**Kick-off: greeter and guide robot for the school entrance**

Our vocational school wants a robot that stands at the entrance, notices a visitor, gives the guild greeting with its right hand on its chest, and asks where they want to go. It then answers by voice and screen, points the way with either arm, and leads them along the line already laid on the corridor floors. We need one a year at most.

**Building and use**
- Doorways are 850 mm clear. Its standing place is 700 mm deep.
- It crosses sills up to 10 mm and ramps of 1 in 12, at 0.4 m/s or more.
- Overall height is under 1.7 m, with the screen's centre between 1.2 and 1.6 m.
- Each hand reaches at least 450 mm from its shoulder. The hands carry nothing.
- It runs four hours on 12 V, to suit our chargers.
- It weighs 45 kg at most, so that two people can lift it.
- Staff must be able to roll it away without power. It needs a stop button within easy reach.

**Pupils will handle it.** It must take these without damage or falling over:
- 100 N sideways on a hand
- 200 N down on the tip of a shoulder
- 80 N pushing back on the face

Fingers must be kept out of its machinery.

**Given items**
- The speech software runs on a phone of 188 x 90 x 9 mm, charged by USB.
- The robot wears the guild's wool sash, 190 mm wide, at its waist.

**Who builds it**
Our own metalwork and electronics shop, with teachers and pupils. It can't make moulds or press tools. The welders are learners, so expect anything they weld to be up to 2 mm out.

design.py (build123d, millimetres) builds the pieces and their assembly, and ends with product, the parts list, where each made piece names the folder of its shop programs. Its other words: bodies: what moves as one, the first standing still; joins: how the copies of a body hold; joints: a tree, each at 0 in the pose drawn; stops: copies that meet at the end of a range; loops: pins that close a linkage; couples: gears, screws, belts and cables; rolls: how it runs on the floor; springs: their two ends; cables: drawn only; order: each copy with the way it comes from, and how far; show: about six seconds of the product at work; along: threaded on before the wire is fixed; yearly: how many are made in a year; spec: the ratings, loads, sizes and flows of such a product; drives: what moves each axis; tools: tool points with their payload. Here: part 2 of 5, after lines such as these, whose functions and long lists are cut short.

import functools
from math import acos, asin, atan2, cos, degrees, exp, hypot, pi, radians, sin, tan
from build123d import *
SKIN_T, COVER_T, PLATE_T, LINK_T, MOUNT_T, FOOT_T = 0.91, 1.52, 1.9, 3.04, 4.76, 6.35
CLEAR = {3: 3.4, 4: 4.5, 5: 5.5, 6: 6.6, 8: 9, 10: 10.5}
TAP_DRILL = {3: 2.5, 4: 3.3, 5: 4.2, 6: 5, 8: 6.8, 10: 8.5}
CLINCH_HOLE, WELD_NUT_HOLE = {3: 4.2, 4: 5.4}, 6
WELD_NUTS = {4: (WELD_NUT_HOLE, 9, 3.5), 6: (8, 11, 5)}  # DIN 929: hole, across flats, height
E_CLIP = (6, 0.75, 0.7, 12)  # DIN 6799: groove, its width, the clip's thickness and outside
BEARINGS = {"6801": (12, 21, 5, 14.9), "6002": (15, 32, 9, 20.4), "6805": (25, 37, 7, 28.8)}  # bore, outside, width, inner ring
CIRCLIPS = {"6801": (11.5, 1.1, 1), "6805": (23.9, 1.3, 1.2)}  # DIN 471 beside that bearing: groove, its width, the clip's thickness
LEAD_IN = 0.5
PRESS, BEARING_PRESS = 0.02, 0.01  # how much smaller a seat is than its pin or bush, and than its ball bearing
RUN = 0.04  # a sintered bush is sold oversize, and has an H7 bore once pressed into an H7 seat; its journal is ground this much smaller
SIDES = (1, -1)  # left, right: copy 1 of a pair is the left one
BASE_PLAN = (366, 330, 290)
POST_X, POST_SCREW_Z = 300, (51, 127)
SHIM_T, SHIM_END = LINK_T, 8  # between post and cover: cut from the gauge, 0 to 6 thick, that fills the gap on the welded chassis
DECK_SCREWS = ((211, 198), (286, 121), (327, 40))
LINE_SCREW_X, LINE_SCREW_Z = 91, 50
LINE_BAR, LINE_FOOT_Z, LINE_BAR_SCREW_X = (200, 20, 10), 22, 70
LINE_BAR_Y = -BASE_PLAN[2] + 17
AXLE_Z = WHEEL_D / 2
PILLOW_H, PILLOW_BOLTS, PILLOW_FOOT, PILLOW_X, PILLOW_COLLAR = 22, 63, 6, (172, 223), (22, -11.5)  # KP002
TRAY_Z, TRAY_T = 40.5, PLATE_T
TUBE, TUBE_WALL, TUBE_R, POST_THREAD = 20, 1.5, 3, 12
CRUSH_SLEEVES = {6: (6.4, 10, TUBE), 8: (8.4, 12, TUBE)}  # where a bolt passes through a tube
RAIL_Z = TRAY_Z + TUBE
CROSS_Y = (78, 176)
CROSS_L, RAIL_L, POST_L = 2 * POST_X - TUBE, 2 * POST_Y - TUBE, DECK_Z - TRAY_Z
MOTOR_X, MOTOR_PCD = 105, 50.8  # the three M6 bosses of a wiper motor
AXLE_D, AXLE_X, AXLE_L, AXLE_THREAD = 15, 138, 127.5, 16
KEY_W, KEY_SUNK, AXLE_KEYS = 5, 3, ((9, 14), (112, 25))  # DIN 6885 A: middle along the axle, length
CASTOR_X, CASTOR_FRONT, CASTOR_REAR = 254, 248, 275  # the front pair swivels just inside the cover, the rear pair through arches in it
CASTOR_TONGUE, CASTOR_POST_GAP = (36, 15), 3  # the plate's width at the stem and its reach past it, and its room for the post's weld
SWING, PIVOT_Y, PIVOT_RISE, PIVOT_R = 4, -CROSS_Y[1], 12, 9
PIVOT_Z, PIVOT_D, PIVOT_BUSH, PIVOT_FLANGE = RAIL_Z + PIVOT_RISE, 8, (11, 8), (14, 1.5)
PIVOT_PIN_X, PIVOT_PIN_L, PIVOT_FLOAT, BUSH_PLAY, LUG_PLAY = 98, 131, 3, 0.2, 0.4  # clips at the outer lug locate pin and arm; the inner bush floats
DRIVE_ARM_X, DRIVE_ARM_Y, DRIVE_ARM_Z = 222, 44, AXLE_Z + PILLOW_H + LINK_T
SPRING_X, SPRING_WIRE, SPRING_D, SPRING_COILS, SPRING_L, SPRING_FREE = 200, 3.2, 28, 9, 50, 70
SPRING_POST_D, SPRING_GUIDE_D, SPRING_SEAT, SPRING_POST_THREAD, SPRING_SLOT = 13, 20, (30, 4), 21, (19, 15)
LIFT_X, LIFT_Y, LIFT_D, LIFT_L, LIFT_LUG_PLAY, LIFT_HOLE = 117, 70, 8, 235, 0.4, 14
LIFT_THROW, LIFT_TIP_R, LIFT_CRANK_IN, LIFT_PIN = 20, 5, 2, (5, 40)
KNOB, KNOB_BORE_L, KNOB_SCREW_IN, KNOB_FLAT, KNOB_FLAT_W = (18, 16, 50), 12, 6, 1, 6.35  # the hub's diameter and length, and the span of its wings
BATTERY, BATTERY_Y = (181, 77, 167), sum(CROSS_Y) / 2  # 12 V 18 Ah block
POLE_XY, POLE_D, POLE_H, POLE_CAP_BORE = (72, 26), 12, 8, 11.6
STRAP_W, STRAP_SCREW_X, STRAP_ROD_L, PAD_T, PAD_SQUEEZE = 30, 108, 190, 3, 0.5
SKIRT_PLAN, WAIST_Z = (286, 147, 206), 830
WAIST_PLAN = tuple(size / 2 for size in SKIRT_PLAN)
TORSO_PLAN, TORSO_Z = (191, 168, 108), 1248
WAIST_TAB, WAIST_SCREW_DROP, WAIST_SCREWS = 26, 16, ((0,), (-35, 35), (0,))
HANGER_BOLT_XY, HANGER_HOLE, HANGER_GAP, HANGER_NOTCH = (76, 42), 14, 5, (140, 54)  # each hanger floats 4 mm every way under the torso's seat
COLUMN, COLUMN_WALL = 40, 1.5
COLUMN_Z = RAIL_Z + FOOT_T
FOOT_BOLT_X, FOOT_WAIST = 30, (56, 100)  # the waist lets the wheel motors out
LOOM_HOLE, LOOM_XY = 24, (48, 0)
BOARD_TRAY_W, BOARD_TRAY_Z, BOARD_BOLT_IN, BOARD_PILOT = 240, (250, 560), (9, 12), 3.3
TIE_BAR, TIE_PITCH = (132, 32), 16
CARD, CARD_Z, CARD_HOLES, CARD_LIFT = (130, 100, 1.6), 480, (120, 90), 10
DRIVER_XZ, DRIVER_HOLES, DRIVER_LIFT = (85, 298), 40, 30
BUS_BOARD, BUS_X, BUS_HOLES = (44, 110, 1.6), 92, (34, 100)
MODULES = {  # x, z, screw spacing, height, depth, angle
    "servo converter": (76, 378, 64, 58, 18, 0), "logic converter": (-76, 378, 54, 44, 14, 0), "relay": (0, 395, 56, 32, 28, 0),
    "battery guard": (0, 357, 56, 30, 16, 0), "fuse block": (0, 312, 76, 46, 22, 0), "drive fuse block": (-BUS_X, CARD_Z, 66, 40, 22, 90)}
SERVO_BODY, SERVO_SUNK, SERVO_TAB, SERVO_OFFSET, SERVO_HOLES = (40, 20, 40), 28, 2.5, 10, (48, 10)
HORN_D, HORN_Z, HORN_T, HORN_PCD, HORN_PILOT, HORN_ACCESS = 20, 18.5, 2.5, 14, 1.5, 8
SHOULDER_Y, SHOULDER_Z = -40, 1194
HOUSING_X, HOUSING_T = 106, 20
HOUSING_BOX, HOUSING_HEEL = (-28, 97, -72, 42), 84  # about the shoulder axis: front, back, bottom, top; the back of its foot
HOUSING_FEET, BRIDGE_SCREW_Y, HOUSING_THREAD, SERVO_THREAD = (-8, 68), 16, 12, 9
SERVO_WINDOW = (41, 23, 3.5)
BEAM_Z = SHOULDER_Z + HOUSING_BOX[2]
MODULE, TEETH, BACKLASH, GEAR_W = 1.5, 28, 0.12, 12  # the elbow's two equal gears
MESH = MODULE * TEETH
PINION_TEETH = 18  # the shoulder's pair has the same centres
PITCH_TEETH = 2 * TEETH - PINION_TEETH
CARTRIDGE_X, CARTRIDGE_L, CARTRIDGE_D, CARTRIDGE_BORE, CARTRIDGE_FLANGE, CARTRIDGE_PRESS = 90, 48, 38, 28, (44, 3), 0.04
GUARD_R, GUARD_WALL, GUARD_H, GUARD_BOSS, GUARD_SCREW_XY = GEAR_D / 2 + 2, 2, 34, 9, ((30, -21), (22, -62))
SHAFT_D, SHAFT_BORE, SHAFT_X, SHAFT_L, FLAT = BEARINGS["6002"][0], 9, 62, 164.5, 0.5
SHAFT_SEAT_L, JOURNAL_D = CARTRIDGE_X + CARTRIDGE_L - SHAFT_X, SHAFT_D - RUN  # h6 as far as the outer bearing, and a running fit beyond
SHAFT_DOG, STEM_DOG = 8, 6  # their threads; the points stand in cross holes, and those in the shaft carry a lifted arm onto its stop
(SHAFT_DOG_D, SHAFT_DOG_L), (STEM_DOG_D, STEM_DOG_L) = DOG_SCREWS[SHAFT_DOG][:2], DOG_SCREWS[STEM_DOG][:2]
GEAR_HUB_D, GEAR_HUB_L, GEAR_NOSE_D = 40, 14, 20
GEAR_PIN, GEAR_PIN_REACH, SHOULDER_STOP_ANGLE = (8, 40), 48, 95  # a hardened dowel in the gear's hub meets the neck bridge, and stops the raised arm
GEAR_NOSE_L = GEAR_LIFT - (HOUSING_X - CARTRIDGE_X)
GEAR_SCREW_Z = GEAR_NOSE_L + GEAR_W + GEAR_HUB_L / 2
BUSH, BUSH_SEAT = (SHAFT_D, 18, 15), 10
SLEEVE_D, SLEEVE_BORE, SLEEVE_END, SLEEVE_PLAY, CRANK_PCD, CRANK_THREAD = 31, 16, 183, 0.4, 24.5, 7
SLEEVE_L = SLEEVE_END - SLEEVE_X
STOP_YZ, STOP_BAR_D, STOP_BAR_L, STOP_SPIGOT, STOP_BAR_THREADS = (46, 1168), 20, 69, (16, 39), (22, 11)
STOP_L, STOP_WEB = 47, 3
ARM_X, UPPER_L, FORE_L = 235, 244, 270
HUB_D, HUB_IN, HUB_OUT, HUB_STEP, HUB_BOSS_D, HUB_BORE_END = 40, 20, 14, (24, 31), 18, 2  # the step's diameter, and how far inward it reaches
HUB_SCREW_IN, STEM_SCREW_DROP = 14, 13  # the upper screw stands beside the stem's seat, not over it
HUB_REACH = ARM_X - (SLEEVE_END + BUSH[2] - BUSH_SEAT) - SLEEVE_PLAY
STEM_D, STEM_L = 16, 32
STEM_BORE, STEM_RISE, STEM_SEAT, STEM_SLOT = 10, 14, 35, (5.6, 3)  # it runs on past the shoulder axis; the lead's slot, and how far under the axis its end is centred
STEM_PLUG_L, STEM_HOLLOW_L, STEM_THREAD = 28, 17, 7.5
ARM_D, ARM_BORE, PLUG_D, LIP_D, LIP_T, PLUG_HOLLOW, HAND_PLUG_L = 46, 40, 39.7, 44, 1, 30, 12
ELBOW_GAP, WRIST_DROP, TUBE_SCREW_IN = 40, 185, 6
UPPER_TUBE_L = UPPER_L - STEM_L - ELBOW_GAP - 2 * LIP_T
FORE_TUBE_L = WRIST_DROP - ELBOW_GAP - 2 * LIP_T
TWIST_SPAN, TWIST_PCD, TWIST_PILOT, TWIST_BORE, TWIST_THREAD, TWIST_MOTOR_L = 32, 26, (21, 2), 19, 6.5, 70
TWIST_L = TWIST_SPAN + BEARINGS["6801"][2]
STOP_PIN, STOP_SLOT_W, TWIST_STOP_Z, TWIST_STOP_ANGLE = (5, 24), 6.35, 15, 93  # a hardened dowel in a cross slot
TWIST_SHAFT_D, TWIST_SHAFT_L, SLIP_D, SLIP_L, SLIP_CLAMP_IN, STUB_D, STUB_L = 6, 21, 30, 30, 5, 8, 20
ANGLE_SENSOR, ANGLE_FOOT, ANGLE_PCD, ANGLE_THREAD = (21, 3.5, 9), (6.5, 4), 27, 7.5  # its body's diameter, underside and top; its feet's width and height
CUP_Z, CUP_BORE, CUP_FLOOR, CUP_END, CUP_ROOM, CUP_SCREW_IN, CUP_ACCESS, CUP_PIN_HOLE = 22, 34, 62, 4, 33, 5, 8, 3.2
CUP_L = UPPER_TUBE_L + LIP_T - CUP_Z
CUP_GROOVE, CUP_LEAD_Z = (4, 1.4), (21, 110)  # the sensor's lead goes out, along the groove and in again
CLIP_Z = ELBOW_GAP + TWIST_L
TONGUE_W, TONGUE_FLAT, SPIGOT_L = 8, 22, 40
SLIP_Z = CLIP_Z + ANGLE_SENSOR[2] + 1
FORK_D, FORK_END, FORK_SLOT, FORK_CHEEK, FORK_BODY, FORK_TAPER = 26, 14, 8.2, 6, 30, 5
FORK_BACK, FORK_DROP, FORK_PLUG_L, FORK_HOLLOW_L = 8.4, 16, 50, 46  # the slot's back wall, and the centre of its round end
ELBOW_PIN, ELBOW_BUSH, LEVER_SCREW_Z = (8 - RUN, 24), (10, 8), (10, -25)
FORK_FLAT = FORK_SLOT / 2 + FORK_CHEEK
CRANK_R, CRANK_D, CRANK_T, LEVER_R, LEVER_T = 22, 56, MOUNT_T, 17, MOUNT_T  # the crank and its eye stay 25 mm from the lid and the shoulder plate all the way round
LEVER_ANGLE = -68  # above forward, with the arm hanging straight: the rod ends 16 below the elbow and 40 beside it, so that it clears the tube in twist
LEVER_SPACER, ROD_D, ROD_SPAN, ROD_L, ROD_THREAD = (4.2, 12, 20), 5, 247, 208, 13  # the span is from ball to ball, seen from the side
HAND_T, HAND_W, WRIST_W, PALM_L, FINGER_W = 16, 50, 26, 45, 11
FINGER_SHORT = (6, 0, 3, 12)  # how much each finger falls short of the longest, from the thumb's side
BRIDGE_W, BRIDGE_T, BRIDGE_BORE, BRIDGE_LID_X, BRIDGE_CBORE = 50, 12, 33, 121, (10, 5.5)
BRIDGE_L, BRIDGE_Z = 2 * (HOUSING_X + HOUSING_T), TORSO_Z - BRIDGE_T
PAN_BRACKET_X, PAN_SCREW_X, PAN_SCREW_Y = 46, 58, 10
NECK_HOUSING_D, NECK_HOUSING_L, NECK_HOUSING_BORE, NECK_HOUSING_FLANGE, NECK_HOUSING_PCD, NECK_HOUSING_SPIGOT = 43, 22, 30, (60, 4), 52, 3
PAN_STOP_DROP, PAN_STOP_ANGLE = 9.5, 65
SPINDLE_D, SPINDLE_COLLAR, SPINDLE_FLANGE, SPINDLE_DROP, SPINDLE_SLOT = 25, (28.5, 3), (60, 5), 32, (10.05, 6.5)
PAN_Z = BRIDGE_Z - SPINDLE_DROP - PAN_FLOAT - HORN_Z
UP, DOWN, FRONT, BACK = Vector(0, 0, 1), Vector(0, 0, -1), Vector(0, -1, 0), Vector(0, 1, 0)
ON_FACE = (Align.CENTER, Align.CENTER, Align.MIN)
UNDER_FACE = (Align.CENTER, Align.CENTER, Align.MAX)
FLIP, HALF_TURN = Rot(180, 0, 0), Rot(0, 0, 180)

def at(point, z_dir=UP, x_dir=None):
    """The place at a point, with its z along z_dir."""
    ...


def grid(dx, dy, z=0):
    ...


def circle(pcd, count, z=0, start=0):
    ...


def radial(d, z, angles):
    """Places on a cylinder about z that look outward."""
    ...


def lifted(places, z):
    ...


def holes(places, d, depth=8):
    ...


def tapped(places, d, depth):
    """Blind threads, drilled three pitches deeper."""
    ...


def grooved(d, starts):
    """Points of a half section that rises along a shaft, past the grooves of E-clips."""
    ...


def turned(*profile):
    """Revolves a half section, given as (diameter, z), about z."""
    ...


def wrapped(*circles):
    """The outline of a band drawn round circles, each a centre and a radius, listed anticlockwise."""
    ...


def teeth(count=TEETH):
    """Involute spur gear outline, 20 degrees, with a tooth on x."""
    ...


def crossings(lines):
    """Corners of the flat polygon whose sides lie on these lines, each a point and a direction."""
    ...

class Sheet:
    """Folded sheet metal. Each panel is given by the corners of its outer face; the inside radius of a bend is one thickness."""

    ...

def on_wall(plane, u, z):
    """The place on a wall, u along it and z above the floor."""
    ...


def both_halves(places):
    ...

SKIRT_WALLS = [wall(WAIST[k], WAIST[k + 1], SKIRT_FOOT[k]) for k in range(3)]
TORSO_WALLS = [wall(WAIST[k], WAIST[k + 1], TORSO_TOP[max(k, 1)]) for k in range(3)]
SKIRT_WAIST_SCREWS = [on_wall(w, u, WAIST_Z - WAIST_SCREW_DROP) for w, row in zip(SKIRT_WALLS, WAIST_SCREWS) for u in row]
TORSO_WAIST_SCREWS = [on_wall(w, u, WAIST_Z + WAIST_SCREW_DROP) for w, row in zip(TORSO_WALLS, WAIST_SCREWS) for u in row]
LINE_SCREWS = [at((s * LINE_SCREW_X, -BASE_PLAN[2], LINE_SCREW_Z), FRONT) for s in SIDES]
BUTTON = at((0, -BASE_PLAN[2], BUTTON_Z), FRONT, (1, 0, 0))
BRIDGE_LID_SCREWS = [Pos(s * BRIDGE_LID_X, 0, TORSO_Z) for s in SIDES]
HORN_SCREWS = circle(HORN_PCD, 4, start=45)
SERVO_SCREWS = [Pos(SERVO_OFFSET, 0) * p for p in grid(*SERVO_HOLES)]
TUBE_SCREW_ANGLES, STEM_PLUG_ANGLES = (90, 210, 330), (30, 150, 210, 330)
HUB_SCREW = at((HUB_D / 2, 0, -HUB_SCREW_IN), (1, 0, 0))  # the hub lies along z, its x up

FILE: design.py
STEM_SCREW = Pos(-STEM_SCREW_DROP, 0, HUB_OUT)
STEM_DOG_HOLE = radial(STEM_D, -STEM_SCREW_DROP, [0])[0]
STEM_PLUG_TAPS = radial(CUP_BORE, -STEM_L - LIP_T - TUBE_SCREW_IN, STEM_PLUG_ANGLES)
TWIST_PLUG_SCREWS = radial(PLUG_D, LIP_T + TUBE_SCREW_IN, TUBE_SCREW_ANGLES)
TWIST_MOTOR_SCREWS = circle(TWIST_PCD, 3, start=60)
ANGLE_SCREWS = circle(ANGLE_PCD, 2)
CUP_SCREWS = radial(PLUG_D, CUP_SCREW_IN, TUBE_SCREW_ANGLES)
CUP_TOP_HOLES = radial(PLUG_D, CUP_L - TUBE_SCREW_IN, STEM_PLUG_ANGLES)
CUP_TAPS = radial(CUP_BORE, CUP_Z + CUP_SCREW_IN, TUBE_SCREW_ANGLES)
CUP_ACCESS_HOLES = [radial(PLUG_D, SLIP_Z - ELBOW_GAP - CUP_Z + z, [180])[0] for z in (SLIP_CLAMP_IN, SLIP_L - SLIP_CLAMP_IN)]
CUP_LEAD_HOLES = [radial(PLUG_D, z, [270])[0] for z in CUP_LEAD_Z]
FORK_PLUG_SCREWS = radial(PLUG_D, -ELBOW_GAP - LIP_T - TUBE_SCREW_IN, TUBE_SCREW_ANGLES)
FORK_PIN_HOLE = radial(2 * FORK_FLAT, 0, [180])[0]
FORK_LEVER_HOLES = {s: [radial(2 * FORK_FLAT, z, [90 + 90 * s])[0] for z in LEVER_SCREW_Z] for s in SIDES}  # in the inner cheek of either arm
TONGUE_PIN_HOLE = radial(BEARINGS["6801"][0], ELBOW_GAP + TWIST_STOP_Z, [90])[0]
TWIST_STOP_FACE = (STOP_PIN[1] - BEARINGS["6801"][0] / 2) * cos(radians(TWIST_STOP_ANGLE)) - STOP_PIN[0] / 2 * sin(radians(TWIST_STOP_ANGLE))
LEVER_PIN = (-LEVER_R * cos(radians(LEVER_ANGLE)), LEVER_R * sin(radians(LEVER_ANGLE)))  # y, z from the elbow


def make_hub():
    """The shaft ends beside the stem, whose seat runs nearly through. A dog-point screw stands in each of them."""
    c, (step, reach), bore = 0.3, HUB_STEP, JOURNAL_D + 0.02
    with BuildPart() as hub:
        turned((SHAFT_D + 2 * c, -HUB_REACH), (HUB_BOSS_D - 2 * c, -HUB_REACH), (HUB_BOSS_D, c - HUB_REACH), (HUB_BOSS_D, -reach), (step - 1, -reach), (step, 0.5 - reach), (step, -HUB_IN),
               (HUB_D - 2, -HUB_IN), (HUB_D, 1 - HUB_IN), (HUB_D, HUB_OUT - 1), (HUB_D - 2, HUB_OUT), (0, HUB_OUT), (0, -HUB_BORE_END), (bore, -HUB_BORE_END), (bore, c - HUB_REACH))
        holes([at((-HUB_D / 2, 0, 0), (-1, 0, 0))], STEM_D, STEM_SEAT)
        holes([HUB_SCREW], SHAFT_DOG, HUB_D / 2)
        holes([STEM_SCREW], STEM_DOG, HUB_OUT)
    return hub.part


def make_stem():
    """Its x points outward. Its plug sits in the motor cup."""
    c, d, plug, lip = LEAD_IN, STEM_D - 0.03, CUP_BORE - 0.04, -STEM_L - LIP_T
    foot, (wide, drop) = lip - STEM_PLUG_L, STEM_SLOT
    with BuildPart() as stem:
        turned((STEM_BORE, STEM_RISE), (d - 2 * c, STEM_RISE), (d, STEM_RISE - c), (d, 1.5 - STEM_L), (d + 3, -STEM_L), (LIP_D, -STEM_L), (LIP_D, lip), (plug, lip), (plug, foot + c), (plug - 2 * c, foot),
               (PLUG_HOLLOW, foot), (PLUG_HOLLOW, foot + STEM_HOLLOW_L), (STEM_BORE, foot + STEM_HOLLOW_L))
        with BuildSketch(Plane.YZ):  # open at the top, so that the stem slides home over its lead
            with Locations((0, STEM_RISE)):
                SlotCenterToCenter(2 * (STEM_RISE + drop), wide, rotation=90)
        extrude(amount=-STEM_D, mode=Mode.SUBTRACT)
        holes([STEM_DOG_HOLE], STEM_DOG_D, STEM_D / 2)
        tapped(STEM_PLUG_TAPS, 3, STEM_THREAD)
    return stem.part


def arm_tube(length, top_angles):
    with BuildPart() as tube:
        turned((ARM_BORE + 0.6, 0), (ARM_D - 2, 0), (ARM_D, 1), (ARM_D, length - 1), (ARM_D - 2, length), (ARM_BORE + 0.6, length), (ARM_BORE, length - 0.3), (ARM_BORE, 0.3))
        with Locations(*radial(ARM_D, TUBE_SCREW_IN, TUBE_SCREW_ANGLES), *radial(ARM_D, length - TUBE_SCREW_IN, top_angles)):
            CounterSinkHole(CLEAR[3] / 2, 3.36, 4, 90)
    return tube.part


def make_upper_tube():
    """A cover: the motor cup inside it carries the arm."""
    return arm_tube(UPPER_TUBE_L, STEM_PLUG_ANGLES)


def make_forearm_tube():
    return arm_tube(FORE_TUBE_L, TUBE_SCREW_ANGLES)


def make_twist_housing():
    """Two 6801 bearings carry the forearm. The tongue's dowel meets the floor of the cross slot each way; the angle sensor stands on top."""
    c, (_, outside, width, _), spigot = LEAD_IN, BEARINGS["6801"], CUP_BORE - 0.04
    seat = outside - BEARING_PRESS
    with BuildPart() as housing:
        turned((seat + c, 0), (LIP_D, 0), (LIP_D, LIP_T), (PLUG_D, LIP_T), (PLUG_D, CUP_Z - c), (PLUG_D - 2 * c, CUP_Z), (spigot, CUP_Z), (spigot, TWIST_L - c), (spigot - 2 * c, TWIST_L),
               (seat + c, TWIST_L), (seat, TWIST_L - c / 2), (seat, TWIST_SPAN), (TWIST_BORE, TWIST_SPAN), (TWIST_BORE, width), (seat, width), (seat, c / 2))
        with Locations((0, TWIST_STOP_FACE + PLUG_D / 2, TWIST_STOP_Z)):
            Box(ARM_D, PLUG_D, STOP_SLOT_W, mode=Mode.SUBTRACT)
        holes(CUP_TAPS, 3, CUP_BORE / 2)
        tapped(TWIST_PLUG_SCREWS, 3, TWIST_THREAD)
        tapped(lifted(ANGLE_SCREWS, TWIST_L), 3, ANGLE_THREAD)
    return housing.part


def make_motor_cup():
    """The upper arm's bone, from the twist housing to the stem. The twist motor stands on its floor; a key reaches the coupling's two clamp screws through the wall."""
    c, pilot, under, seat, (wide, deep) = LEAD_IN, TWIST_PILOT[0] + 0.05, CUP_FLOOR - CUP_END, CUP_L - STEM_PLUG_L - 2, CUP_GROOVE
    with BuildPart() as cup:
        turned((CUP_BORE + 2 * c, 0), (PLUG_D - 2 * c, 0), (PLUG_D, c), (PLUG_D, CUP_L - c), (PLUG_D - 2 * c, CUP_L), (CUP_BORE + 2 * c, CUP_L), (CUP_BORE, CUP_L - c), (CUP_BORE, seat),
               (CUP_ROOM, seat), (CUP_ROOM, CUP_FLOOR), (TWIST_PILOT[0] + 1, CUP_FLOOR), (pilot, CUP_FLOOR - 0.3), (pilot, under), (CUP_BORE, under), (CUP_BORE, c))
        holes(lifted(TWIST_MOTOR_SCREWS, CUP_FLOOR), CLEAR[3], CUP_END)
        holes(CUP_ACCESS_HOLES + CUP_LEAD_HOLES, CUP_ACCESS)
        holes(CUP_TOP_HOLES, CUP_PIN_HOLE)
        with Locations((0, -PLUG_D / 2, sum(CUP_LEAD_Z) / 2)):
            Box(wide, 2 * deep, CUP_LEAD_Z[1] - CUP_LEAD_Z[0], mode=Mode.SUBTRACT)
        with Locations(*CUP_SCREWS):
            CounterSinkHole(CLEAR[3] / 2, 3.36, 4, 90)
    return cup.part


def make_elbow_tongue():
    """About the elbow axis."""
    c, neck, (d, _, _, ring), (groove, wide, _) = 0.3, ELBOW_GAP + SPIGOT_L, BEARINGS["6801"], CIRCLIPS["6801"]
    top = neck + STUB_L
    with BuildPart() as tongue:
        turned((0, 0), (STEM_D, 0), (STEM_D, ELBOW_GAP - 2.5), (ring - 0.4, ELBOW_GAP - 1.5), (ring - 0.4, ELBOW_GAP),
               (d, ELBOW_GAP), (d, CLIP_Z), (groove, CLIP_Z), (groove, CLIP_Z + wide), (d, CLIP_Z + wide), (d, neck - c), (d - 2 * c, neck),
               (STUB_D, neck), (STUB_D, top - c), (STUB_D - 2 * c, top), (0, top))
        Sphere(STEM_D / 2, arc_size2=0, align=UNDER_FACE)
        with Locations(*[(s * (TONGUE_W + STEM_D) / 2, 0, TONGUE_FLAT) for s in SIDES]):
            Box(STEM_D, 2 * STEM_D, 2 * TONGUE_FLAT, align=UNDER_FACE, mode=Mode.SUBTRACT)
        with Locations((STUB_D - FLAT, 0, neck)):  # turns the angle sensor's rotor
            Box(STUB_D, STUB_D, STUB_L, align=ON_FACE, mode=Mode.SUBTRACT)
        holes([at((0, 0, 0), (1, 0, 0))], ELBOW_PIN[0] - PRESS)
        holes([TONGUE_PIN_HOLE], STOP_PIN[0] - PRESS, d)
    return tongue.part


def make_elbow_fork():
    """About the elbow axis, with a bush in each cheek. The slot is open to the front only: its back wall stops the tongue 2 degrees past straight, and its end 5 past the full bend."""
    c, foot = LEAD_IN, -ELBOW_GAP - LIP_T - FORK_PLUG_L
    with BuildPart() as fork:
        turned((0, FORK_END), (FORK_D - 2, FORK_END), (FORK_D, FORK_END - 1), (FORK_D, -FORK_BODY), (STEM_D, -FORK_BODY - FORK_TAPER), (STEM_D, -ELBOW_GAP), (LIP_D, -ELBOW_GAP),
               (LIP_D, -ELBOW_GAP - LIP_T), (PLUG_D, -ELBOW_GAP - LIP_T), (PLUG_D, foot + c), (PLUG_D - 2 * c, foot), (PLUG_HOLLOW, foot), (PLUG_HOLLOW, foot + FORK_HOLLOW_L), (0, foot + FORK_HOLLOW_L))
        with BuildSketch(Plane.XZ.offset(-FORK_BACK)):
            SlotCenterToCenter(2 * FORK_DROP, FORK_SLOT, rotation=90)
        extrude(amount=FORK_D, mode=Mode.SUBTRACT)
        with Locations(*[(s * (FORK_FLAT + 2), 0, -FORK_BODY - FORK_TAPER) for s in SIDES]):
            Box(4, FORK_D, 2 * FORK_BODY, align=ON_FACE, mode=Mode.SUBTRACT)
        holes([FORK_PIN_HOLE], ELBOW_BUSH[0], FORK_D)
        holes(FORK_LEVER_HOLES[1], TAP_DRILL[4], FORK_D)
        holes(FORK_LEVER_HOLES[1] + FORK_LEVER_HOLES[-1], 4, FORK_CHEEK + 2)
        holes(FORK_PLUG_SCREWS, 3)
    return fork.part


def plain_pin(d, length, grooves=()):
    c = LEAD_IN
    with BuildPart() as pin:
        turned((0, 0), (d - 2 * c, 0), (d, c), *grooved(d, grooves), (d, length - c), (d - 2 * c, length), (0, length))
    return pin.part


def make_elbow_pin():
    """Pressed through the tongue."""
    return plain_pin(*ELBOW_PIN)


def make_elbow_lever():
    """Piloted on the end of the inner bush."""
    boss, (top, foot) = ((0, 0), 9.5), (((0, z), 5.5) for z in LEVER_SCREW_Z)
    with BuildPart() as lever:
        extrude(wrapped(top, boss, (LEVER_PIN, 6), foot, boss), LEVER_T)
        holes([Pos(0, 0)], ELBOW_BUSH[0] + 0.2)
        holes([Pos(0, z) for z in LEVER_SCREW_Z], CLEAR[4])
        holes([Pos(*LEVER_PIN)], 4)
    return lever.part


def make_push_rod():
    """The M4 ends set its length."""
    half = [(0, 0), (3.2, 0), (4, 0.4), (4, ROD_THREAD + 2), (ROD_D, ROD_THREAD + 2.5)]
    with BuildPart() as rod:
        turned(*[(d, -z) for d, z in half], *[(d, z - ROD_L) for d, z in half[::-1]])
    return rod.part


@functools.cache
def make_left_hand():
    """From the wrist, thumb forward."""
    length, gap = FORE_L - WRIST_DROP, (HAND_W - 4 * FINGER_W) / 3
    with BuildPart() as hand:
        with BuildSketch(Plane.YZ) as outline:
            Polygon((-WRIST_W / 2, 0), (-WRIST_W / 2, -6), (-HAND_W / 2, -26), (-HAND_W / 2, -PALM_L), (HAND_W / 2, -PALM_L), (HAND_W / 2, -26), (WRIST_W / 2, -6), (WRIST_W / 2, 0), align=None)
            for k, short in enumerate(FINGER_SHORT):
                y = (k - 1.5) * (FINGER_W + gap)
                with Locations((y, (short - length - 30) / 2)):
                    SlotOverall(length - short - 30, FINGER_W, rotation=90)
            with Locations((-HAND_W / 2 - 1, -36)):
                SlotOverall(54, FINGER_W + 1, rotation=54)
        extrude(amount=HAND_T / 2, both=True)
        turned((0, 0), (LIP_D - 0.4, 0), (LIP_D - 0.4, LIP_T), (PLUG_D, LIP_T), (PLUG_D, LIP_T + HAND_PLUG_L - LEAD_IN), (PLUG_D - 2 * LEAD_IN, LIP_T + HAND_PLUG_L), (0, LIP_T + HAND_PLUG_L))
        holes(TWIST_PLUG_SCREWS, 4, 7.5)  # heat-set inserts
    return hand.part


def make_right_hand():
    with BuildPart() as hand:
        add(make_left_hand())
        mirror(about=Plane.YZ, mode=Mode.REPLACE)
    return hand.part


def make_arm_stop():
    """Along z, outward, on the spigot of its bar. At the shoulder's backward limit its round end is still 25 mm from the arm, which it stops 20 degrees further on."""
    with BuildPart() as stop:
        with BuildSketch():
            RectangleRounded(24, 28, 6)
        extrude(amount=26)
        with Locations((0, 0, 26)):
            Cylinder(12, STOP_L - 26, align=ON_FACE)
        chamfer(stop.faces().sort_by(Axis.Z)[-1].edges(), 1.5)
        holes([Pos()], STOP_SPIGOT[0] + 0.3, STOP_SPIGOT[1])
        with Locations((0, 0, STOP_L)):
            CounterBoreHole(CLEAR[5] / 2, 5.5, STOP_L - STOP_SPIGOT[1] - STOP_WEB)
    return stop.part

def make_stop_bar():
    c, d, end = LEAD_IN, STOP_SPIGOT[0], STOP_BAR_L + STOP_SPIGOT[1]
    with BuildPart() as bar:
        turned((0, 0), (STOP_BAR_D - 2 * c, 0), (STOP_BAR_D, c), (STOP_BAR_D, STOP_BAR_L - 0.5), (d, STOP_BAR_L - 0.5), (d, end - c), (d - 2 * c, end), (0, end))
        tapped([FLIP], 10, STOP_BAR_THREADS[0])
        tapped([Pos(0, 0, end)], 5, STOP_BAR_THREADS[1])
    return bar.part


# ---------------------------------------------------------------- chassis and wheel drives

POST_TAPS = [at((0, -TUBE / 2, z - TRAY_Z), FRONT) for z in POST_SCREW_Z]
DECK_HOLES = [Pos(x, s * y, PLATE_T) for x, y in DECK_SCREWS for s in SIDES]
SPRING_XY = [Pos(s * SPRING_X, -CROSS_Y[0]) for s in SIDES]
FOOT_BOLT_XY = grid(2 * FOOT_BOLT_X, 2 * CROSS_Y[0])
PILLOW_BOLT_XY = [Pos(s * x, n * PILLOW_BOLTS / 2) for s in SIDES for x in PILLOW_X for n in SIDES]
STRAP_SCREW_XY = [Pos(s * STRAP_SCREW_X, BATTERY_Y) for s in SIDES]
POLES = [Pos(s * POLE_XY[0], POLE_XY[1], BATTERY[2]) for s in SIDES]
MOTOR_BOSSES = circle(MOTOR_PCD, 3, start=-90)
BUMP_GAP = (-CROSS_Y[0] + SPRING_GUIDE_D / 2 - PIVOT_Y) * tan(radians(SWING))
PIVOT_FLANGE_X = MOTOR_X + LINK_T + PIVOT_FLANGE[1], DRIVE_ARM_X - LINK_T - PIVOT_FLANGE[1]  # the faces of the inner and the outer bush
PIVOT_LUG_X = PIVOT_FLANGE_X[0] + PIVOT_FLOAT, PIVOT_FLANGE_X[1] - BUSH_PLAY - E_CLIP[1] - LUG_PLAY - MOUNT_T  # their inner faces
PIVOT_GROOVES = [x - PIVOT_PIN_X for x in (PIVOT_LUG_X[1] - LUG_PLAY - E_CLIP[1], PIVOT_LUG_X[1] + MOUNT_T + LUG_PLAY, PIVOT_FLANGE_X[1] + PIVOT_BUSH[1] + BUSH_PLAY)]
LIFT_LUG_Y = LIFT_Y + LIFT_CRANK_IN + MOUNT_T + LUG_PLAY, CROSS_Y[1] - MOUNT_T / 2  # their front faces
LIFT_GROOVE = LIFT_LUG_Y[0] + MOUNT_T + LUG_PLAY - LIFT_Y
LIFT_REST = -degrees(asin((PIVOT_RISE - LIFT_TIP_R) / LIFT_THROW))  # above outward: the crank's tip lies on the cross tube
LIFT_SET = 90 + degrees(asin((LIFT_X - MOTOR_X - LINK_T - LIFT_PIN[0] / 2) / LIFT_THROW))  # the spring holds its pin against the arm's inner flange
KNOB_SCREW_Z = LIFT_L - KNOB_SCREW_IN


def square_tube(size, wall_t, length):
    with BuildSketch() as section:
        RectangleRounded(size, size, TUBE_R)
        RectangleRounded(size - 2 * wall_t, size - 2 * wall_t, TUBE_R - wall_t, mode=Mode.SUBTRACT)
    extrude(section.sketch, length)


def cross_tube_holes(xs):
    return [at((0, TUBE / 2, CROSS_L / 2 + x), BACK) for x in xs]


def make_cross_tube():
    with BuildPart() as tube:
        square_tube(TUBE, TUBE_WALL, CROSS_L)
        holes(cross_tube_holes((SPRING_X, -SPRING_X)), CRUSH_SLEEVES[6][1] + 0.1, TUBE)
        holes(cross_tube_holes((FOOT_BOLT_X, -FOOT_BOLT_X)), CRUSH_SLEEVES[8][1] + 0.1, TUBE)
    return tube.part


def side_rail_vents():
    return [at((0, -TUBE / 2, RAIL_L / 2), FRONT)]


def make_side_rail():
    with BuildPart() as rail:
        square_tube(TUBE, TUBE_WALL, RAIL_L)
        holes(side_rail_vents(), CLEAR[4], 3)
    return rail.part


def make_post():
    with BuildPart() as post:
        Box(TUBE, TUBE, POST_L, align=ON_FACE)
        tapped(POST_TAPS, 4, POST_THREAD)
    return post.part


def make_cover_shim():
    """From the post's lower screw, with y up."""
    span = POST_SCREW_Z[1] - POST_SCREW_Z[0]
    with BuildPart() as shim:
        with BuildSketch():
            with Locations((0, span / 2)):
                RectangleRounded(TUBE, span + 2 * SHIM_END, 3)
        extrude(amount=SHIM_T)
        holes([Pos(), Pos(0, span)], CLEAR[4])
    return shim.part


def make_floor_tray():
    with BuildPart() as tray:
        with BuildSketch():
            with Locations((0, (CROSS_Y[1] - CROSS_Y[0]) / 2)):
                RectangleRounded(2 * POST_X + TUBE, sum(CROSS_Y) + TUBE, 3)
            RectangleRounded(CROSS_L - 10, 2 * CROSS_Y[0] - TUBE - 4, 6, mode=Mode.SUBTRACT)  # bay of the wheel drives
            with Locations(*[(s * 205, BATTERY_Y) for s in SIDES]):
                RectangleRounded(150, 66, 8, mode=Mode.SUBTRACT)
            with Locations(*[(s * 42, BATTERY_Y) for s in SIDES]):
                RectangleRounded(66, 44, 8, mode=Mode.SUBTRACT)
        extrude(amount=TRAY_T)
        holes(SPRING_XY, CLEAR[6])
        holes(FOOT_BOLT_XY, CLEAR[8])
        holes(STRAP_SCREW_XY, CLEAR[5])
    return tray.part


def make_deck():
    """Joins the two posts of one side, and takes the top screws of both covers. Its holes are drilled on the welded chassis."""
    half = [(342, 30), (314, 283), (280, 283), (196, 208), (196, 186), (296, 84)]
    window = [(230, 196), (308, 122), (296, 258)]
    with BuildPart() as deck:
        with BuildSketch() as outline:
            Polygon(*half, *[(x, -y) for x, y in half[::-1]], align=None)
            for s in SIDES:
                Polygon(*[(x, s * y) for x, y in window[::s]], align=None, mode=Mode.SUBTRACT)
            fillet(outline.vertices(), 4)
        extrude(amount=PLATE_T)
        holes(DECK_HOLES, WELD_NUT_HOLE)
    return deck.part


def make_castor_plate():
    """About the castor's stem; welded into the corner between a cross tube and a side rail. At the rear its tongue runs on beside the post."""
    x, y = POST_X - CASTOR_X, CROSS_Y[1] - CASTOR_REAR
    side, end, notch = CASTOR_TONGUE[0] / 2, CASTOR_TONGUE[1], RAIL_L / 2 - CASTOR_POST_GAP - CASTOR_REAR
    with BuildPart() as plate:
        with BuildSketch() as outline:
            Polygon((-side, y), (x, y), (x, notch), (side, notch), (side, end), (-side, end), align=None)
            fillet(outline.vertices(), 6)
        extrude(amount=MOUNT_T)
        holes([Pos()], CLEAR[10])
    return plate.part


def drive_arm_sheet(s):
    """A channel, open downward. The motor is screwed to its inner flange; at full drop both flanges lie on the cross tube."""
    def rest(y):
        return y, PIVOT_Z - PIVOT_RISE / cos(radians(SWING)) + (y - PIVOT_Y) * tan(radians(SWING))

    front, back, z, wide, low = PIVOT_Y - TUBE / 2, DRIVE_ARM_Y, DRIVE_ARM_Z, PILLOW_X[1] + 8, PIVOT_Z - TUBE / 2
    nose = [rest(PIVOT_Y + 30), (front + 4, low), (front, low + 4)]
    sheet = Sheet(LINK_T, UP, [(s * x, y, z) for x, y in ((MOTOR_X, front), (DRIVE_ARM_X, front), (DRIVE_ARM_X, -back), (wide, -back), (wide, back), (MOTOR_X, back))])
    cheek = [(back, z), (back, AXLE_Z - 12), (14, AXLE_Z - 35), (-14, AXLE_Z - 35), (-back, AXLE_Z - 12), rest(16 - CROSS_Y[0])]
    for x, side in ((MOTOR_X, cheek), (DRIVE_ARM_X, [(-back - 4, z), rest(-back - 4)])):
        sheet.fold(0, *[(s * x, y, level) for y, level in [(front, z), *side, *nose]])
    return sheet


def drive_arm_holes(s):
    """The pivots, and the motor's screws."""
    motor = at((s * MOTOR_X, 0, AXLE_Z), (-s, 0, 0), (0, -s, 0))
    return [at((s * x, PIVOT_Y, PIVOT_Z), (s * way, 0, 0)) for x, way in ((MOTOR_X, -1), (DRIVE_ARM_X, 1))], [motor * p for p in MOTOR_BOSSES]


@functools.cache
def make_left_drive_arm():
    pivots, screws = drive_arm_holes(1)
    with BuildPart() as drive_arm:
        drive_arm_sheet(1).build()
        holes(pivots, PIVOT_BUSH[0], LINK_T)
        holes(screws, CLEAR[6], LINK_T)
        holes([at((MOTOR_X, 0, AXLE_Z), (1, 0, 0))], 21, LINK_T)
        holes(lifted(PILLOW_BOLT_XY[:4], DRIVE_ARM_Z), CLEAR[6], LINK_T)
        with BuildSketch(Plane(SPRING_XY[0]).offset(DRIVE_ARM_Z)):
            SlotOverall(*SPRING_SLOT, rotation=90)
        extrude(amount=-LINK_T, mode=Mode.SUBTRACT)
    return drive_arm.part


def make_right_drive_arm():
    with BuildPart() as drive_arm:
        add(make_left_drive_arm())
        mirror(about=Plane.YZ, mode=Mode.REPLACE)
    return drive_arm.part


def lug(bore):
    """About its hole, with x up."""
    with BuildPart() as plate:
        with BuildSketch():
            Circle(PIVOT_R)
            Rectangle(PIVOT_RISE, 2 * PIVOT_R, align=(Align.MAX, Align.CENTER))
        extrude(amount=MOUNT_T)
        holes([Pos()], bore)
    return plate.part


def make_pivot_lug():
    """Reamed in line with its mate after welding."""
    return lug(PIVOT_D)


def make_pivot_pin():
    """From its inner end. Two clips hold it to the outer lug, and the third holds the arm's outer bush."""
    return plain_pin(PIVOT_D - RUN, PIVOT_PIN_L, PIVOT_GROOVES)


def make_lift_lug():
    return lug(LIFT_D + LIFT_LUG_PLAY)


def make_lift_rod():
    """From its front end; the flat for the knob's screw looks along x."""
    with BuildPart() as rod:
        add(plain_pin(LIFT_D, LIFT_L, [LIFT_GROOVE]))
        with Locations((LIFT_D - KNOB_FLAT, 0, KNOB_SCREW_Z)):
            Box(LIFT_D, LIFT_D, KNOB_FLAT_W, mode=Mode.SUBTRACT)
    return rod.part


def make_lift_crank():
    with BuildPart() as crank:
        extrude(wrapped(((0, 0), PIVOT_R), ((LIFT_THROW, 0), LIFT_TIP_R)), MOUNT_T)
        holes([Pos()], LIFT_D + 0.1)
        holes([Pos(LIFT_THROW, 0)], LIFT_PIN[0] - PRESS)
    return crank.part


def make_spring_post():
    """From the top of the cross tube. Its head is the spring's upper seat, and its shoulder stops the arm's rise."""
    c, (head, high), bump, seat = LEAD_IN, SPRING_SEAT, DRIVE_ARM_Z + BUMP_GAP - RAIL_Z, DRIVE_ARM_Z + SPRING_L - RAIL_Z
    with BuildPart() as post:
        turned((0, 0), (SPRING_POST_D - 2 * c, 0), (SPRING_POST_D, c), (SPRING_POST_D, bump), (SPRING_GUIDE_D, bump), (SPRING_GUIDE_D, seat),
               (head, seat), (head, seat + high - c), (head - 2 * c, seat + high), (0, seat + high))
        tapped([FLIP], 6, SPRING_POST_THREAD)
    return post.part


def make_drive_spring():
    with BuildPart() as spring:
        Cylinder(SPRING_D / 2, SPRING_L, align=ON_FACE)
        holes([Pos()], SPRING_D - 2 * SPRING_WIRE, SPRING_L)
    return spring.part


def keyway(z):
    """The floor of a keyway in the axle; it looks along y."""
    return Plane((0, AXLE_D / 2 - KEY_SUNK, z), UP, BACK)


def make_axle():
    with BuildPart() as axle:
        Cylinder(AXLE_D / 2, AXLE_L, align=ON_FACE)
        chamfer(axle.edges().filter_by(GeomType.CIRCLE), LEAD_IN)
        for z, length in AXLE_KEYS:
            with BuildSketch(keyway(z)):
                SlotOverall(length, KEY_W)
            extrude(amount=KEY_W, mode=Mode.SUBTRACT)
        tapped([Pos(0, 0, AXLE_L)], 6, AXLE_THREAD)
    return axle.part


def strap_sheet():
    x, y = STRAP_SCREW_X + 10, STRAP_W / 2
    sheet = Sheet(COVER_T, DOWN, [(-x, -y, 0), (x, -y, 0), (x, y, 0), (-x, y, 0)])
    for s in SIDES:
        sheet.flange(0, (-x, s * y, 0), (x, s * y, 0), UP, 10)
    return sheet


def make_battery_strap():
    with BuildPart() as strap:
        strap_sheet().build()
        holes([Pos(s * STRAP_SCREW_X, 0) for s in SIDES], CLEAR[5])
    return strap.part


def make_battery_pad():
    with BuildPart() as pad:
        with BuildSketch():
            RectangleRounded(BATTERY[0] - 10, STRAP_W, 3)
        extrude(amount=PAD_T)
    return pad.part


def line_bracket_sheet():
    y, w = COVER_T - BASE_PLAN[2], LINE_BAR[0] / 2
    sheet = Sheet(COVER_T, FRONT, [(-w, y, LINE_FOOT_Z), (w, y, LINE_FOOT_Z), (w, y, LINE_SCREW_Z + 9), (-w, y, LINE_SCREW_Z + 9)])
    sheet.flange(0, (-w, y, LINE_FOOT_Z), (w, y, LINE_FOOT_Z), BACK, 28)
    return sheet


LINE_BAR_SCREWS = [Pos(s * LINE_BAR_SCREW_X, LINE_BAR_Y, LINE_FOOT_Z + COVER_T) for s in SIDES]


def make_line_bracket():
    with BuildPart() as bracket:
        line_bracket_sheet().build()
        with BuildSketch(*[Plane(at(p.position, FRONT, UP)) for p in LINE_SCREWS]):  # slots set the sensors' height
            SlotCenterToCenter(4, CLEAR[4])
        extrude(amount=-2 * COVER_T, mode=Mode.SUBTRACT)
        holes([BUTTON], 26)
        holes(LINE_BAR_SCREWS, CLEAR[3])
    return bracket.part


# ---------------------------------------------------------------- column and board tray

COLUMN_L = BEAM_Z - PLATE_T - COLUMN_Z
LOOM_HOLES = [Pos(s * LOOM_XY[0], LOOM_XY[1]) for s in SIDES]
HANGER_BOLTS = both_halves([Pos(s * HANGER_BOLT_XY[0], -HANGER_BOLT_XY[1], WAIST_Z) for s in SIDES])
BOARD_BOLT_XZ = [(s * BOARD_BOLT_IN[0], z + n * BOARD_BOLT_IN[1]) for z, n in zip(BOARD_TRAY_Z, SIDES) for s in SIDES]
COLUMN_HOLES = [at((x, COLUMN / 2, z - COLUMN_Z), BACK) for x, z in BOARD_BOLT_XZ]
BEAM_SCREWS = [at((s * (HOUSING_X + HOUSING_T / 2), SHOULDER_Y + y, BEAM_Z - PLATE_T), DOWN) for s in SIDES for y in HOUSING_FEET]


def on_tray(x, z, lift=PLATE_T):
    """A place on the board tray, lifted from its face on the column."""
    return at((x, COLUMN / 2 + lift, z), BACK, (-1, 0, 0))


def module_place(name):
    x, z, _, _, _, angle = MODULES[name]
    return on_tray(x, z) * Rot(0, 0, angle)


CARD_POSTS = [on_tray(x, CARD_Z, 0) * p for x, spacing in ((0, CARD_HOLES), (BUS_X, BUS_HOLES)) for p in grid(*spacing)]
DRIVERS = [on_tray(s * DRIVER_XZ[0], DRIVER_XZ[1], DRIVER_LIFT) for s in SIDES]
DRIVER_POSTS = [driver * p for driver in DRIVERS for p in grid(DRIVER_HOLES, DRIVER_HOLES, -DRIVER_LIFT)]
MODULE_FEET = [module_place(name) * Pos(s * sizes[2] / 2, 0) for name, sizes in MODULES.items() for s in SIDES]
BOARD_BOLTS = [on_tray(x, z) for x, z in BOARD_BOLT_XZ]


def make_column():
    with BuildPart() as column:
        square_tube(COLUMN, COLUMN_WALL, COLUMN_L)
        holes(COLUMN_HOLES, BOARD_PILOT)
    return column.part


def make_column_foot():
    with BuildPart() as foot:
        with BuildSketch():
            RectangleRounded(2 * FOOT_BOLT_X + 26, 2 * CROSS_Y[0] + TUBE, 6)
            with Locations(*[(s * FOOT_WAIST[0], 0) for s in SIDES]):
                RectangleRounded(*FOOT_WAIST, 12, mode=Mode.SUBTRACT)
        extrude(amount=FOOT_T)
        holes(FOOT_BOLT_XY, CLEAR[8])
        holes([Pos()], 26)
    return foot.part


def waist_sheet(walls, way, whole=True):
    """A plate in the waist, or its front half, whose tabs lie inside these walls and point up (1) or down (-1)."""
    inside = [Plane(p) for p in both_halves([w.location * Pos(0, 0, -SKIN_T) for w in walls])][:6 if whole else 3]
    back = [] if whole else [(Vector(0, -HANGER_GAP, WAIST_Z), Vector(-1, 0, 0))]
    sheet = Sheet(PLATE_T, UP * -way, crossings([(on_wall(w, 0, WAIST_Z).position, w.x_dir) for w in inside] + back))
    for w, row in zip(inside, WAIST_SCREWS * 2):
        a, b = (on_wall(w, s * (max(row) + 20), WAIST_Z).position for s in SIDES)
        sheet.flange(0, a, b, w.y_dir * way, WAIST_TAB)
    return sheet


def waist_windows():
    with BuildSketch(Plane.XY.offset(WAIST_Z)) as windows:
        with Locations(*[(0, s * 62) for s in SIDES]):
            RectangleRounded(110, 48, 12)
        with Locations(*[(s * 92, 0) for s in SIDES]):
            Circle(19)
        with Locations(*[(s * WAIST_PLAN[0], 0) for s in SIDES]):
            Rectangle(20, 24)
    extrude(windows.sketch, PLATE_T, both=True, mode=Mode.SUBTRACT)


def make_skirt_hanger():
    """One for each half of the skirt. It is screwed to the skirt first, and then clamped under the torso's seat where it has come to lie."""
    with BuildPart() as hanger:
        waist_sheet(SKIRT_WALLS, -1, False).build()
        waist_windows()
        with BuildSketch(Plane.XY.offset(WAIST_Z)):  # round the column and the grommets
            RectangleRounded(*HANGER_NOTCH, 6)
        extrude(amount=-PLATE_T, mode=Mode.SUBTRACT)
        holes(SKIRT_WAIST_SCREWS, WELD_NUT_HOLE)
        holes(HANGER_BOLTS[:2], WELD_NUTS[6][0])
    return hanger.part


def make_torso_seat():
    with BuildPart() as seat:
        waist_sheet(TORSO_WALLS, 1).build()
        waist_windows()
        with BuildSketch(Plane.XY.offset(WAIST_Z)):
            RectangleRounded(COLUMN + 0.1, COLUMN + 0.1, TUBE_R)
            with Locations(*LOOM_HOLES):
                Circle(LOOM_HOLE / 2)
        extrude(amount=PLATE_T, mode=Mode.SUBTRACT)
        holes(both_halves(TORSO_WAIST_SCREWS), WELD_NUT_HOLE)
        holes(HANGER_BOLTS, HANGER_HOLE)
    return seat.part


def beam_sheet():
    x, (y0, y1) = BRIDGE_L / 2, (SHOULDER_Y + HOUSING_BOX[0] - 2, SHOULDER_Y + HOUSING_HEEL + 2)
    sheet = Sheet(PLATE_T, UP, [(-x, y0, BEAM_Z), (x, y0, BEAM_Z), (x, y1, BEAM_Z), (-x, y1, BEAM_Z)])
    for y in (y0, y1):
        sheet.flange(0, (-x, y, BEAM_Z), (x, y, BEAM_Z), DOWN, 22)
    return sheet


def make_shoulder_beam():
    with BuildPart() as beam:
        beam_sheet().build()
        holes(BEAM_SCREWS, CLEAR[5])
        holes(lifted(LOOM_HOLES, BEAM_Z), LOOM_HOLE)
    return beam.part


def board_tray_sheet():
    x, y, (z0, z1) = BOARD_TRAY_W / 2, COLUMN / 2, BOARD_TRAY_Z
    sheet = Sheet(PLATE_T, FRONT, [(-x, y, z0), (x, y, z0), (x, y, z1), (-x, y, z1)])
    for s in SIDES:
        sheet.flange(0, (s * x, y, z0), (s * x, y, z1), BACK, 14)
    sheet.flange(0, (-x, y, z1), (x, y, z1), BACK, TIE_BAR[1], inset=x - TIE_BAR[0] / 2)  # the leads are tied to it, so that none hangs on its plug
    return sheet


def make_board_tray():
    with BuildPart() as tray:
        board_tray_sheet().build()
        holes(BOARD_BOLTS, CLEAR[4])
        holes(CARD_POSTS + DRIVER_POSTS, CLINCH_HOLE[3])
        holes(MODULE_FEET, CLINCH_HOLE[4])
        with Locations((0, COLUMN / 2 + TIE_BAR[1] - 7, BOARD_TRAY_Z[1])):
            with GridLocations(TIE_PITCH, 1, 8, 1):
                Hole(CLEAR[4] / 2, PLATE_T)
    return tray.part


def make_control_card():
    with BuildPart() as card:
        Box(*CARD, align=ON_FACE)
        holes(grid(*CARD_HOLES), 3.2)
    return card.part


def make_bus_board():
    with BuildPart() as board:
        Box(*BUS_BOARD, align=ON_FACE)
        holes(grid(*BUS_HOLES), 3.2)
    return board.part


# ---------------------------------------------------------------- shoulder units and neck drive

SERVO_SEATS = {"elbow": Pos(0, -MESH), "pitch": Pos(MESH, 0)}  # on the housing, whose x runs back and y up
GUARD_SCREWS = [Pos(*xy) for xy in GUARD_SCREW_XY]
HOUSING_FACE_TAPS = [seat * p for seat in SERVO_SEATS.values() for p in SERVO_SCREWS] + GUARD_SCREWS
HOUSING_FOOT_TAPS = [at((x, HOUSING_BOX[2], HOUSING_T / 2), FRONT) for x in HOUSING_FEET]
HOUSING_TOP_TAPS = [at((s * BRIDGE_SCREW_Y - SHOULDER_Y, HOUSING_BOX[3], HOUSING_T / 2), BACK) for s in SIDES]
HOUSING_STOP = Pos(STOP_YZ[0] - SHOULDER_Y, STOP_YZ[1] - SHOULDER_Z)
TWIST_SOCKET_SCREWS = [Pos(0, s * SERVO_HOLES[1] / 2) for s in SIDES]  # in the inner ends of the elbow servo's two rear holes
GEAR_SCREW = radial(GEAR_HUB_D, GEAR_SCREW_Z, [0])[0]
GEAR_PIN_LEAN = degrees(asin((-BRIDGE_W / 2 - SHOULDER_Y) / hypot(GEAR_PIN_REACH, GEAR_PIN[0] / 2)) - atan2(GEAR_PIN[0] / 2, GEAR_PIN_REACH))  # past upright, with its tip on the bridge
GEAR_PIN_HOLES = radial(GEAR_HUB_D, GEAR_SCREW_Z, [s * (GEAR_PIN_LEAN - SHOULDER_STOP_ANGLE) for s in SIDES])
SHAFT_HOLES = [radial(SHAFT_D, x - SHAFT_X, [0])[0] for x in (CARTRIDGE_X - GEAR_SCREW_Z, ARM_X - HUB_SCREW_IN)]
CRANK_SCREWS = circle(CRANK_PCD, 3)
BRIDGE_BOLTS = grid(BRIDGE_L - HOUSING_T, 2 * BRIDGE_SCREW_Y)
PAN_SCREWS = grid(2 * PAN_SCREW_X, 2 * PAN_SCREW_Y)
NECK_HOUSING_SCREWS = circle(NECK_HOUSING_PCD, 4, start=45)
BRIDGE_TAPS = PAN_SCREWS + NECK_HOUSING_SCREWS + [Pos(0, 0, -TORSO_Z) * p for p in BRIDGE_LID_SCREWS]
PAN_DOG_SCREWS = circle(HORN_PCD, 2)
SPINDLE_PIN_HOLE = radial(SPINDLE_D, -PAN_STOP_DROP, [90])[0]
PAN_STOP_FACE = NECK_HOUSING_BORE / 2 * cos(radians(PAN_STOP_ANGLE) + asin(STOP_PIN[0] / NECK_HOUSING_BORE))


def housing_outline():
    x0, x1, y0, y1 = HOUSING_BOX
    stop = HOUSING_STOP.position.Y
    return [(x0, y0), (HOUSING_HEEL, y0), (x1, stop - 14), (x1, stop + 14), (HOUSING_HEEL - 20, y1), (8, y1), (x0, 16)]


def make_shoulder_housing():
    with BuildPart() as housing:
        with BuildSketch():
            Polygon(*housing_outline(), align=None)
            with Locations(*[seat * Pos(SERVO_OFFSET, 0) for seat in SERVO_SEATS.values()]):
                RectangleRounded(*SERVO_WINDOW, mode=Mode.SUBTRACT)
        extrude(amount=HOUSING_T)
        holes([Pos()], CARTRIDGE_D, HOUSING_T)
        chamfer(housing.edges().filter_by(GeomType.CIRCLE).filter_by(lambda e: e.radius > 10), LEAD_IN)
        holes([HOUSING_STOP], CLEAR[10], HOUSING_T)
        holes(HOUSING_FACE_TAPS, TAP_DRILL[3], HOUSING_T)
        holes(HOUSING_FACE_TAPS + lifted(HOUSING_FACE_TAPS, HOUSING_T), 3, SERVO_THREAD)
        tapped(HOUSING_FOOT_TAPS + HOUSING_TOP_TAPS, 5, HOUSING_THREAD)
    return housing.part


def make_bearing_cartridge():
    """From its inner end. Pressed through the housing, it holds two 6002 bearings 39 mm apart."""
    c, (_, outside, width, _), (flange, thick), end = LEAD_IN, BEARINGS["6002"], CARTRIDGE_FLANGE, CARTRIDGE_L
    seat, d, free, face = outside - BEARING_PRESS, CARTRIDGE_D + CARTRIDGE_PRESS, CARTRIDGE_D - 0.2, HOUSING_X - CARTRIDGE_X
    with BuildPart() as cartridge:
        turned((seat + 2 * c, 0), (free - 2 * c, 0), (free, c), (free, face - thick), (flange, face - thick), (flange, face), (d, face), (d, face + HOUSING_T), (free, face + HOUSING_T + c),
               (free, end - c), (free - 2 * c, end), (seat + 2 * c, end), (seat, end - c), (seat, end - width), (CARTRIDGE_BORE, end - width), (CARTRIDGE_BORE, width), (seat, width), (seat, c))
    return cartridge.part


def make_shoulder_shaft():
    """The sleeve runs on its outer half. The mouths of its bore are chamfered for the twist motor's lead."""
    with BuildPart() as shaft:
        c, mouth = LEAD_IN, SHAFT_BORE + 2
        turned((mouth, 0), (SHAFT_D - 2 * c, 0), (SHAFT_D, c), (SHAFT_D, SHAFT_SEAT_L), (JOURNAL_D, SHAFT_SEAT_L), (JOURNAL_D, SHAFT_L - c), (JOURNAL_D - 2 * c, SHAFT_L),
               (mouth, SHAFT_L), (SHAFT_BORE, SHAFT_L - 1), (SHAFT_BORE, 1))
        holes(SHAFT_HOLES, SHAFT_DOG_D, SHAFT_D / 2)
    return shaft.part


def horn_gear(count):
    """From the face of the servo's horn."""
    with BuildPart() as pinion:
        extrude(Plane.XY.offset(-HORN_PILOT) * teeth(count), GEAR_W)
        holes([Pos(0, 0, -HORN_PILOT)], HORN_D + 0.1, HORN_PILOT)
        holes([Pos()], HORN_ACCESS, GEAR_W)
        holes(HORN_SCREWS, CLEAR[3], GEAR_W)
    return pinion.part


def make_pinion():
    return horn_gear(TEETH)


def make_pitch_pinion():
    return horn_gear(PINION_TEETH)

def make_pitch_gear():
    """From the inner ring of its bearing. It serves either side: the stop pin goes in the hole that looks forward."""
    z, c = GEAR_NOSE_L + GEAR_W, LEAD_IN
    with BuildPart() as gear:
        extrude(Plane.XY.offset(GEAR_NOSE_L) * teeth(PITCH_TEETH), GEAR_W)
        turned((0, 0), (GEAR_NOSE_D, 0), (GEAR_NOSE_D, z), (GEAR_HUB_D, z), (GEAR_HUB_D, z + GEAR_HUB_L - c), (GEAR_HUB_D - 2 * c, z + GEAR_HUB_L), (0, z + GEAR_HUB_L))
        holes([Pos()], SHAFT_D + 0.02, z + GEAR_HUB_L)
        chamfer(gear.edges().filter_by(GeomType.CIRCLE).filter_by(lambda e: abs(e.radius - SHAFT_D / 2) < 0.1), 0.3)
        holes([GEAR_SCREW], SHAFT_DOG, GEAR_HUB_D / 2)
        holes(GEAR_PIN_HOLES, GEAR_PIN[0] - PRESS, GEAR_HUB_D / 2)
    return gear.part


def make_elbow_sleeve():
    seat, c = BUSH[1], 0.3
    with BuildPart() as sleeve:
        extrude(teeth(), GEAR_W)
        holes([Pos()], SLEEVE_D - 2, SLEEVE_L)
        turned((seat + 2 * c, 0), (SLEEVE_D, 0), (SLEEVE_D, SLEEVE_L - c), (SLEEVE_D - 2 * c, SLEEVE_L), (seat + 2 * c, SLEEVE_L), (seat, SLEEVE_L - c),
               (seat, SLEEVE_L - BUSH_SEAT), (SLEEVE_BORE, SLEEVE_L - BUSH_SEAT), (SLEEVE_BORE, BUSH_SEAT), (seat, BUSH_SEAT), (seat, c))
        tapped(lifted(CRANK_SCREWS, SLEEVE_L), 3, CRANK_THREAD)
    return sleeve.part


def make_crank():
    """A full disc, so that no arm shears past the edge of the torso's notch."""
    with BuildPart() as crank:
        Cylinder(CRANK_D / 2, CRANK_T, align=ON_FACE)
        holes([Pos()], BUSH[1] + 0.2)
        holes(CRANK_SCREWS, CLEAR[3])
        holes([Pos(CRANK_R, 0)], 4)
    return crank.part


@functools.cache
def make_left_gear_guard():
    """Keeps the fingers that reach through the torso's notch out of the elbow gears."""
    with BuildPart() as guard:
        with BuildSketch():
            with Locations((0, -MESH / 2)):
                SlotCenterToCenter(MESH, 2 * (GUARD_R + GUARD_WALL), rotation=90)
            with Locations(*GUARD_SCREW_XY):
                Circle(GUARD_BOSS / 2)
        extrude(amount=GUARD_H)
        with BuildSketch():
            with Locations((0, -MESH / 2)):
                SlotCenterToCenter(MESH, 2 * GUARD_R, rotation=90)
        extrude(amount=GUARD_H - GUARD_WALL, mode=Mode.SUBTRACT)
        with Locations((GUARD_R, -MESH)):  # over the servo
            Box(GUARD_R, SERVO_BODY[1] + 2, SERVO_BODY[2] - SERVO_SUNK + 1, align=ON_FACE, mode=Mode.SUBTRACT)
        holes([Pos()], SLEEVE_D + 2, GUARD_H)
        holes(GUARD_SCREWS, CLEAR[3], GUARD_H)
    return guard.part


def make_right_gear_guard():
    with BuildPart() as guard:
        add(make_left_gear_guard())
        mirror(about=Plane.XZ, mode=Mode.REPLACE)
    return guard.part


def make_neck_bridge():
    with BuildPart() as bridge:
        Box(BRIDGE_L, BRIDGE_W, BRIDGE_T, align=ON_FACE)
        holes([Pos()], BRIDGE_BORE, BRIDGE_T)
        holes([Pos(0, 0, BRIDGE_T)], BEARINGS["6805"][1] - BEARING_PRESS, BEARINGS["6805"][2])  # seat of a 6805 bearing
        chamfer(bridge.edges().filter_by(GeomType.CIRCLE).sort_by(Axis.Z)[-1], LEAD_IN)
        with Locations(*lifted(BRIDGE_BOLTS, BRIDGE_T)):
            CounterBoreHole(CLEAR[5] / 2, BRIDGE_CBORE[0] / 2, BRIDGE_CBORE[1])
        holes(BRIDGE_TAPS, 4, BRIDGE_T)
    return bridge.part


def pan_bracket_sheet():
    x, w, z0, z1 = PAN_BRACKET_X, PAN_SCREW_Y + 10, PAN_Z - LINK_T, BRIDGE_Z - LINK_T
    sheet = Sheet(LINK_T, DOWN, [(-x, -w, z0), (x, -w, z0), (x, w, z0), (-x, w, z0)])
    for s in SIDES:
        leg = sheet.flange(0, (s * x, -w, z0), (s * x, w, z0), UP, z1 - z0)
        sheet.flange(leg, (s * x, -w, z1), (s * x, w, z1), (s, 0, 0), PAN_SCREW_X + 8 - x)
    return sheet


def make_pan_bracket():
    with BuildPart() as bracket:
        pan_bracket_sheet().build()
        with BuildSketch(Plane.XY.offset(PAN_Z)):
            with Locations((SERVO_OFFSET, 0)):
                RectangleRounded(SERVO_BODY[0] + 0.6, SERVO_BODY[1] + 0.6, 1)
        extrude(amount=-LINK_T, mode=Mode.SUBTRACT)
        holes(lifted(SERVO_SCREWS, PAN_Z), 3)
        holes(lifted(PAN_SCREWS, BRIDGE_Z), CLEAR[4])
    return bracket.part
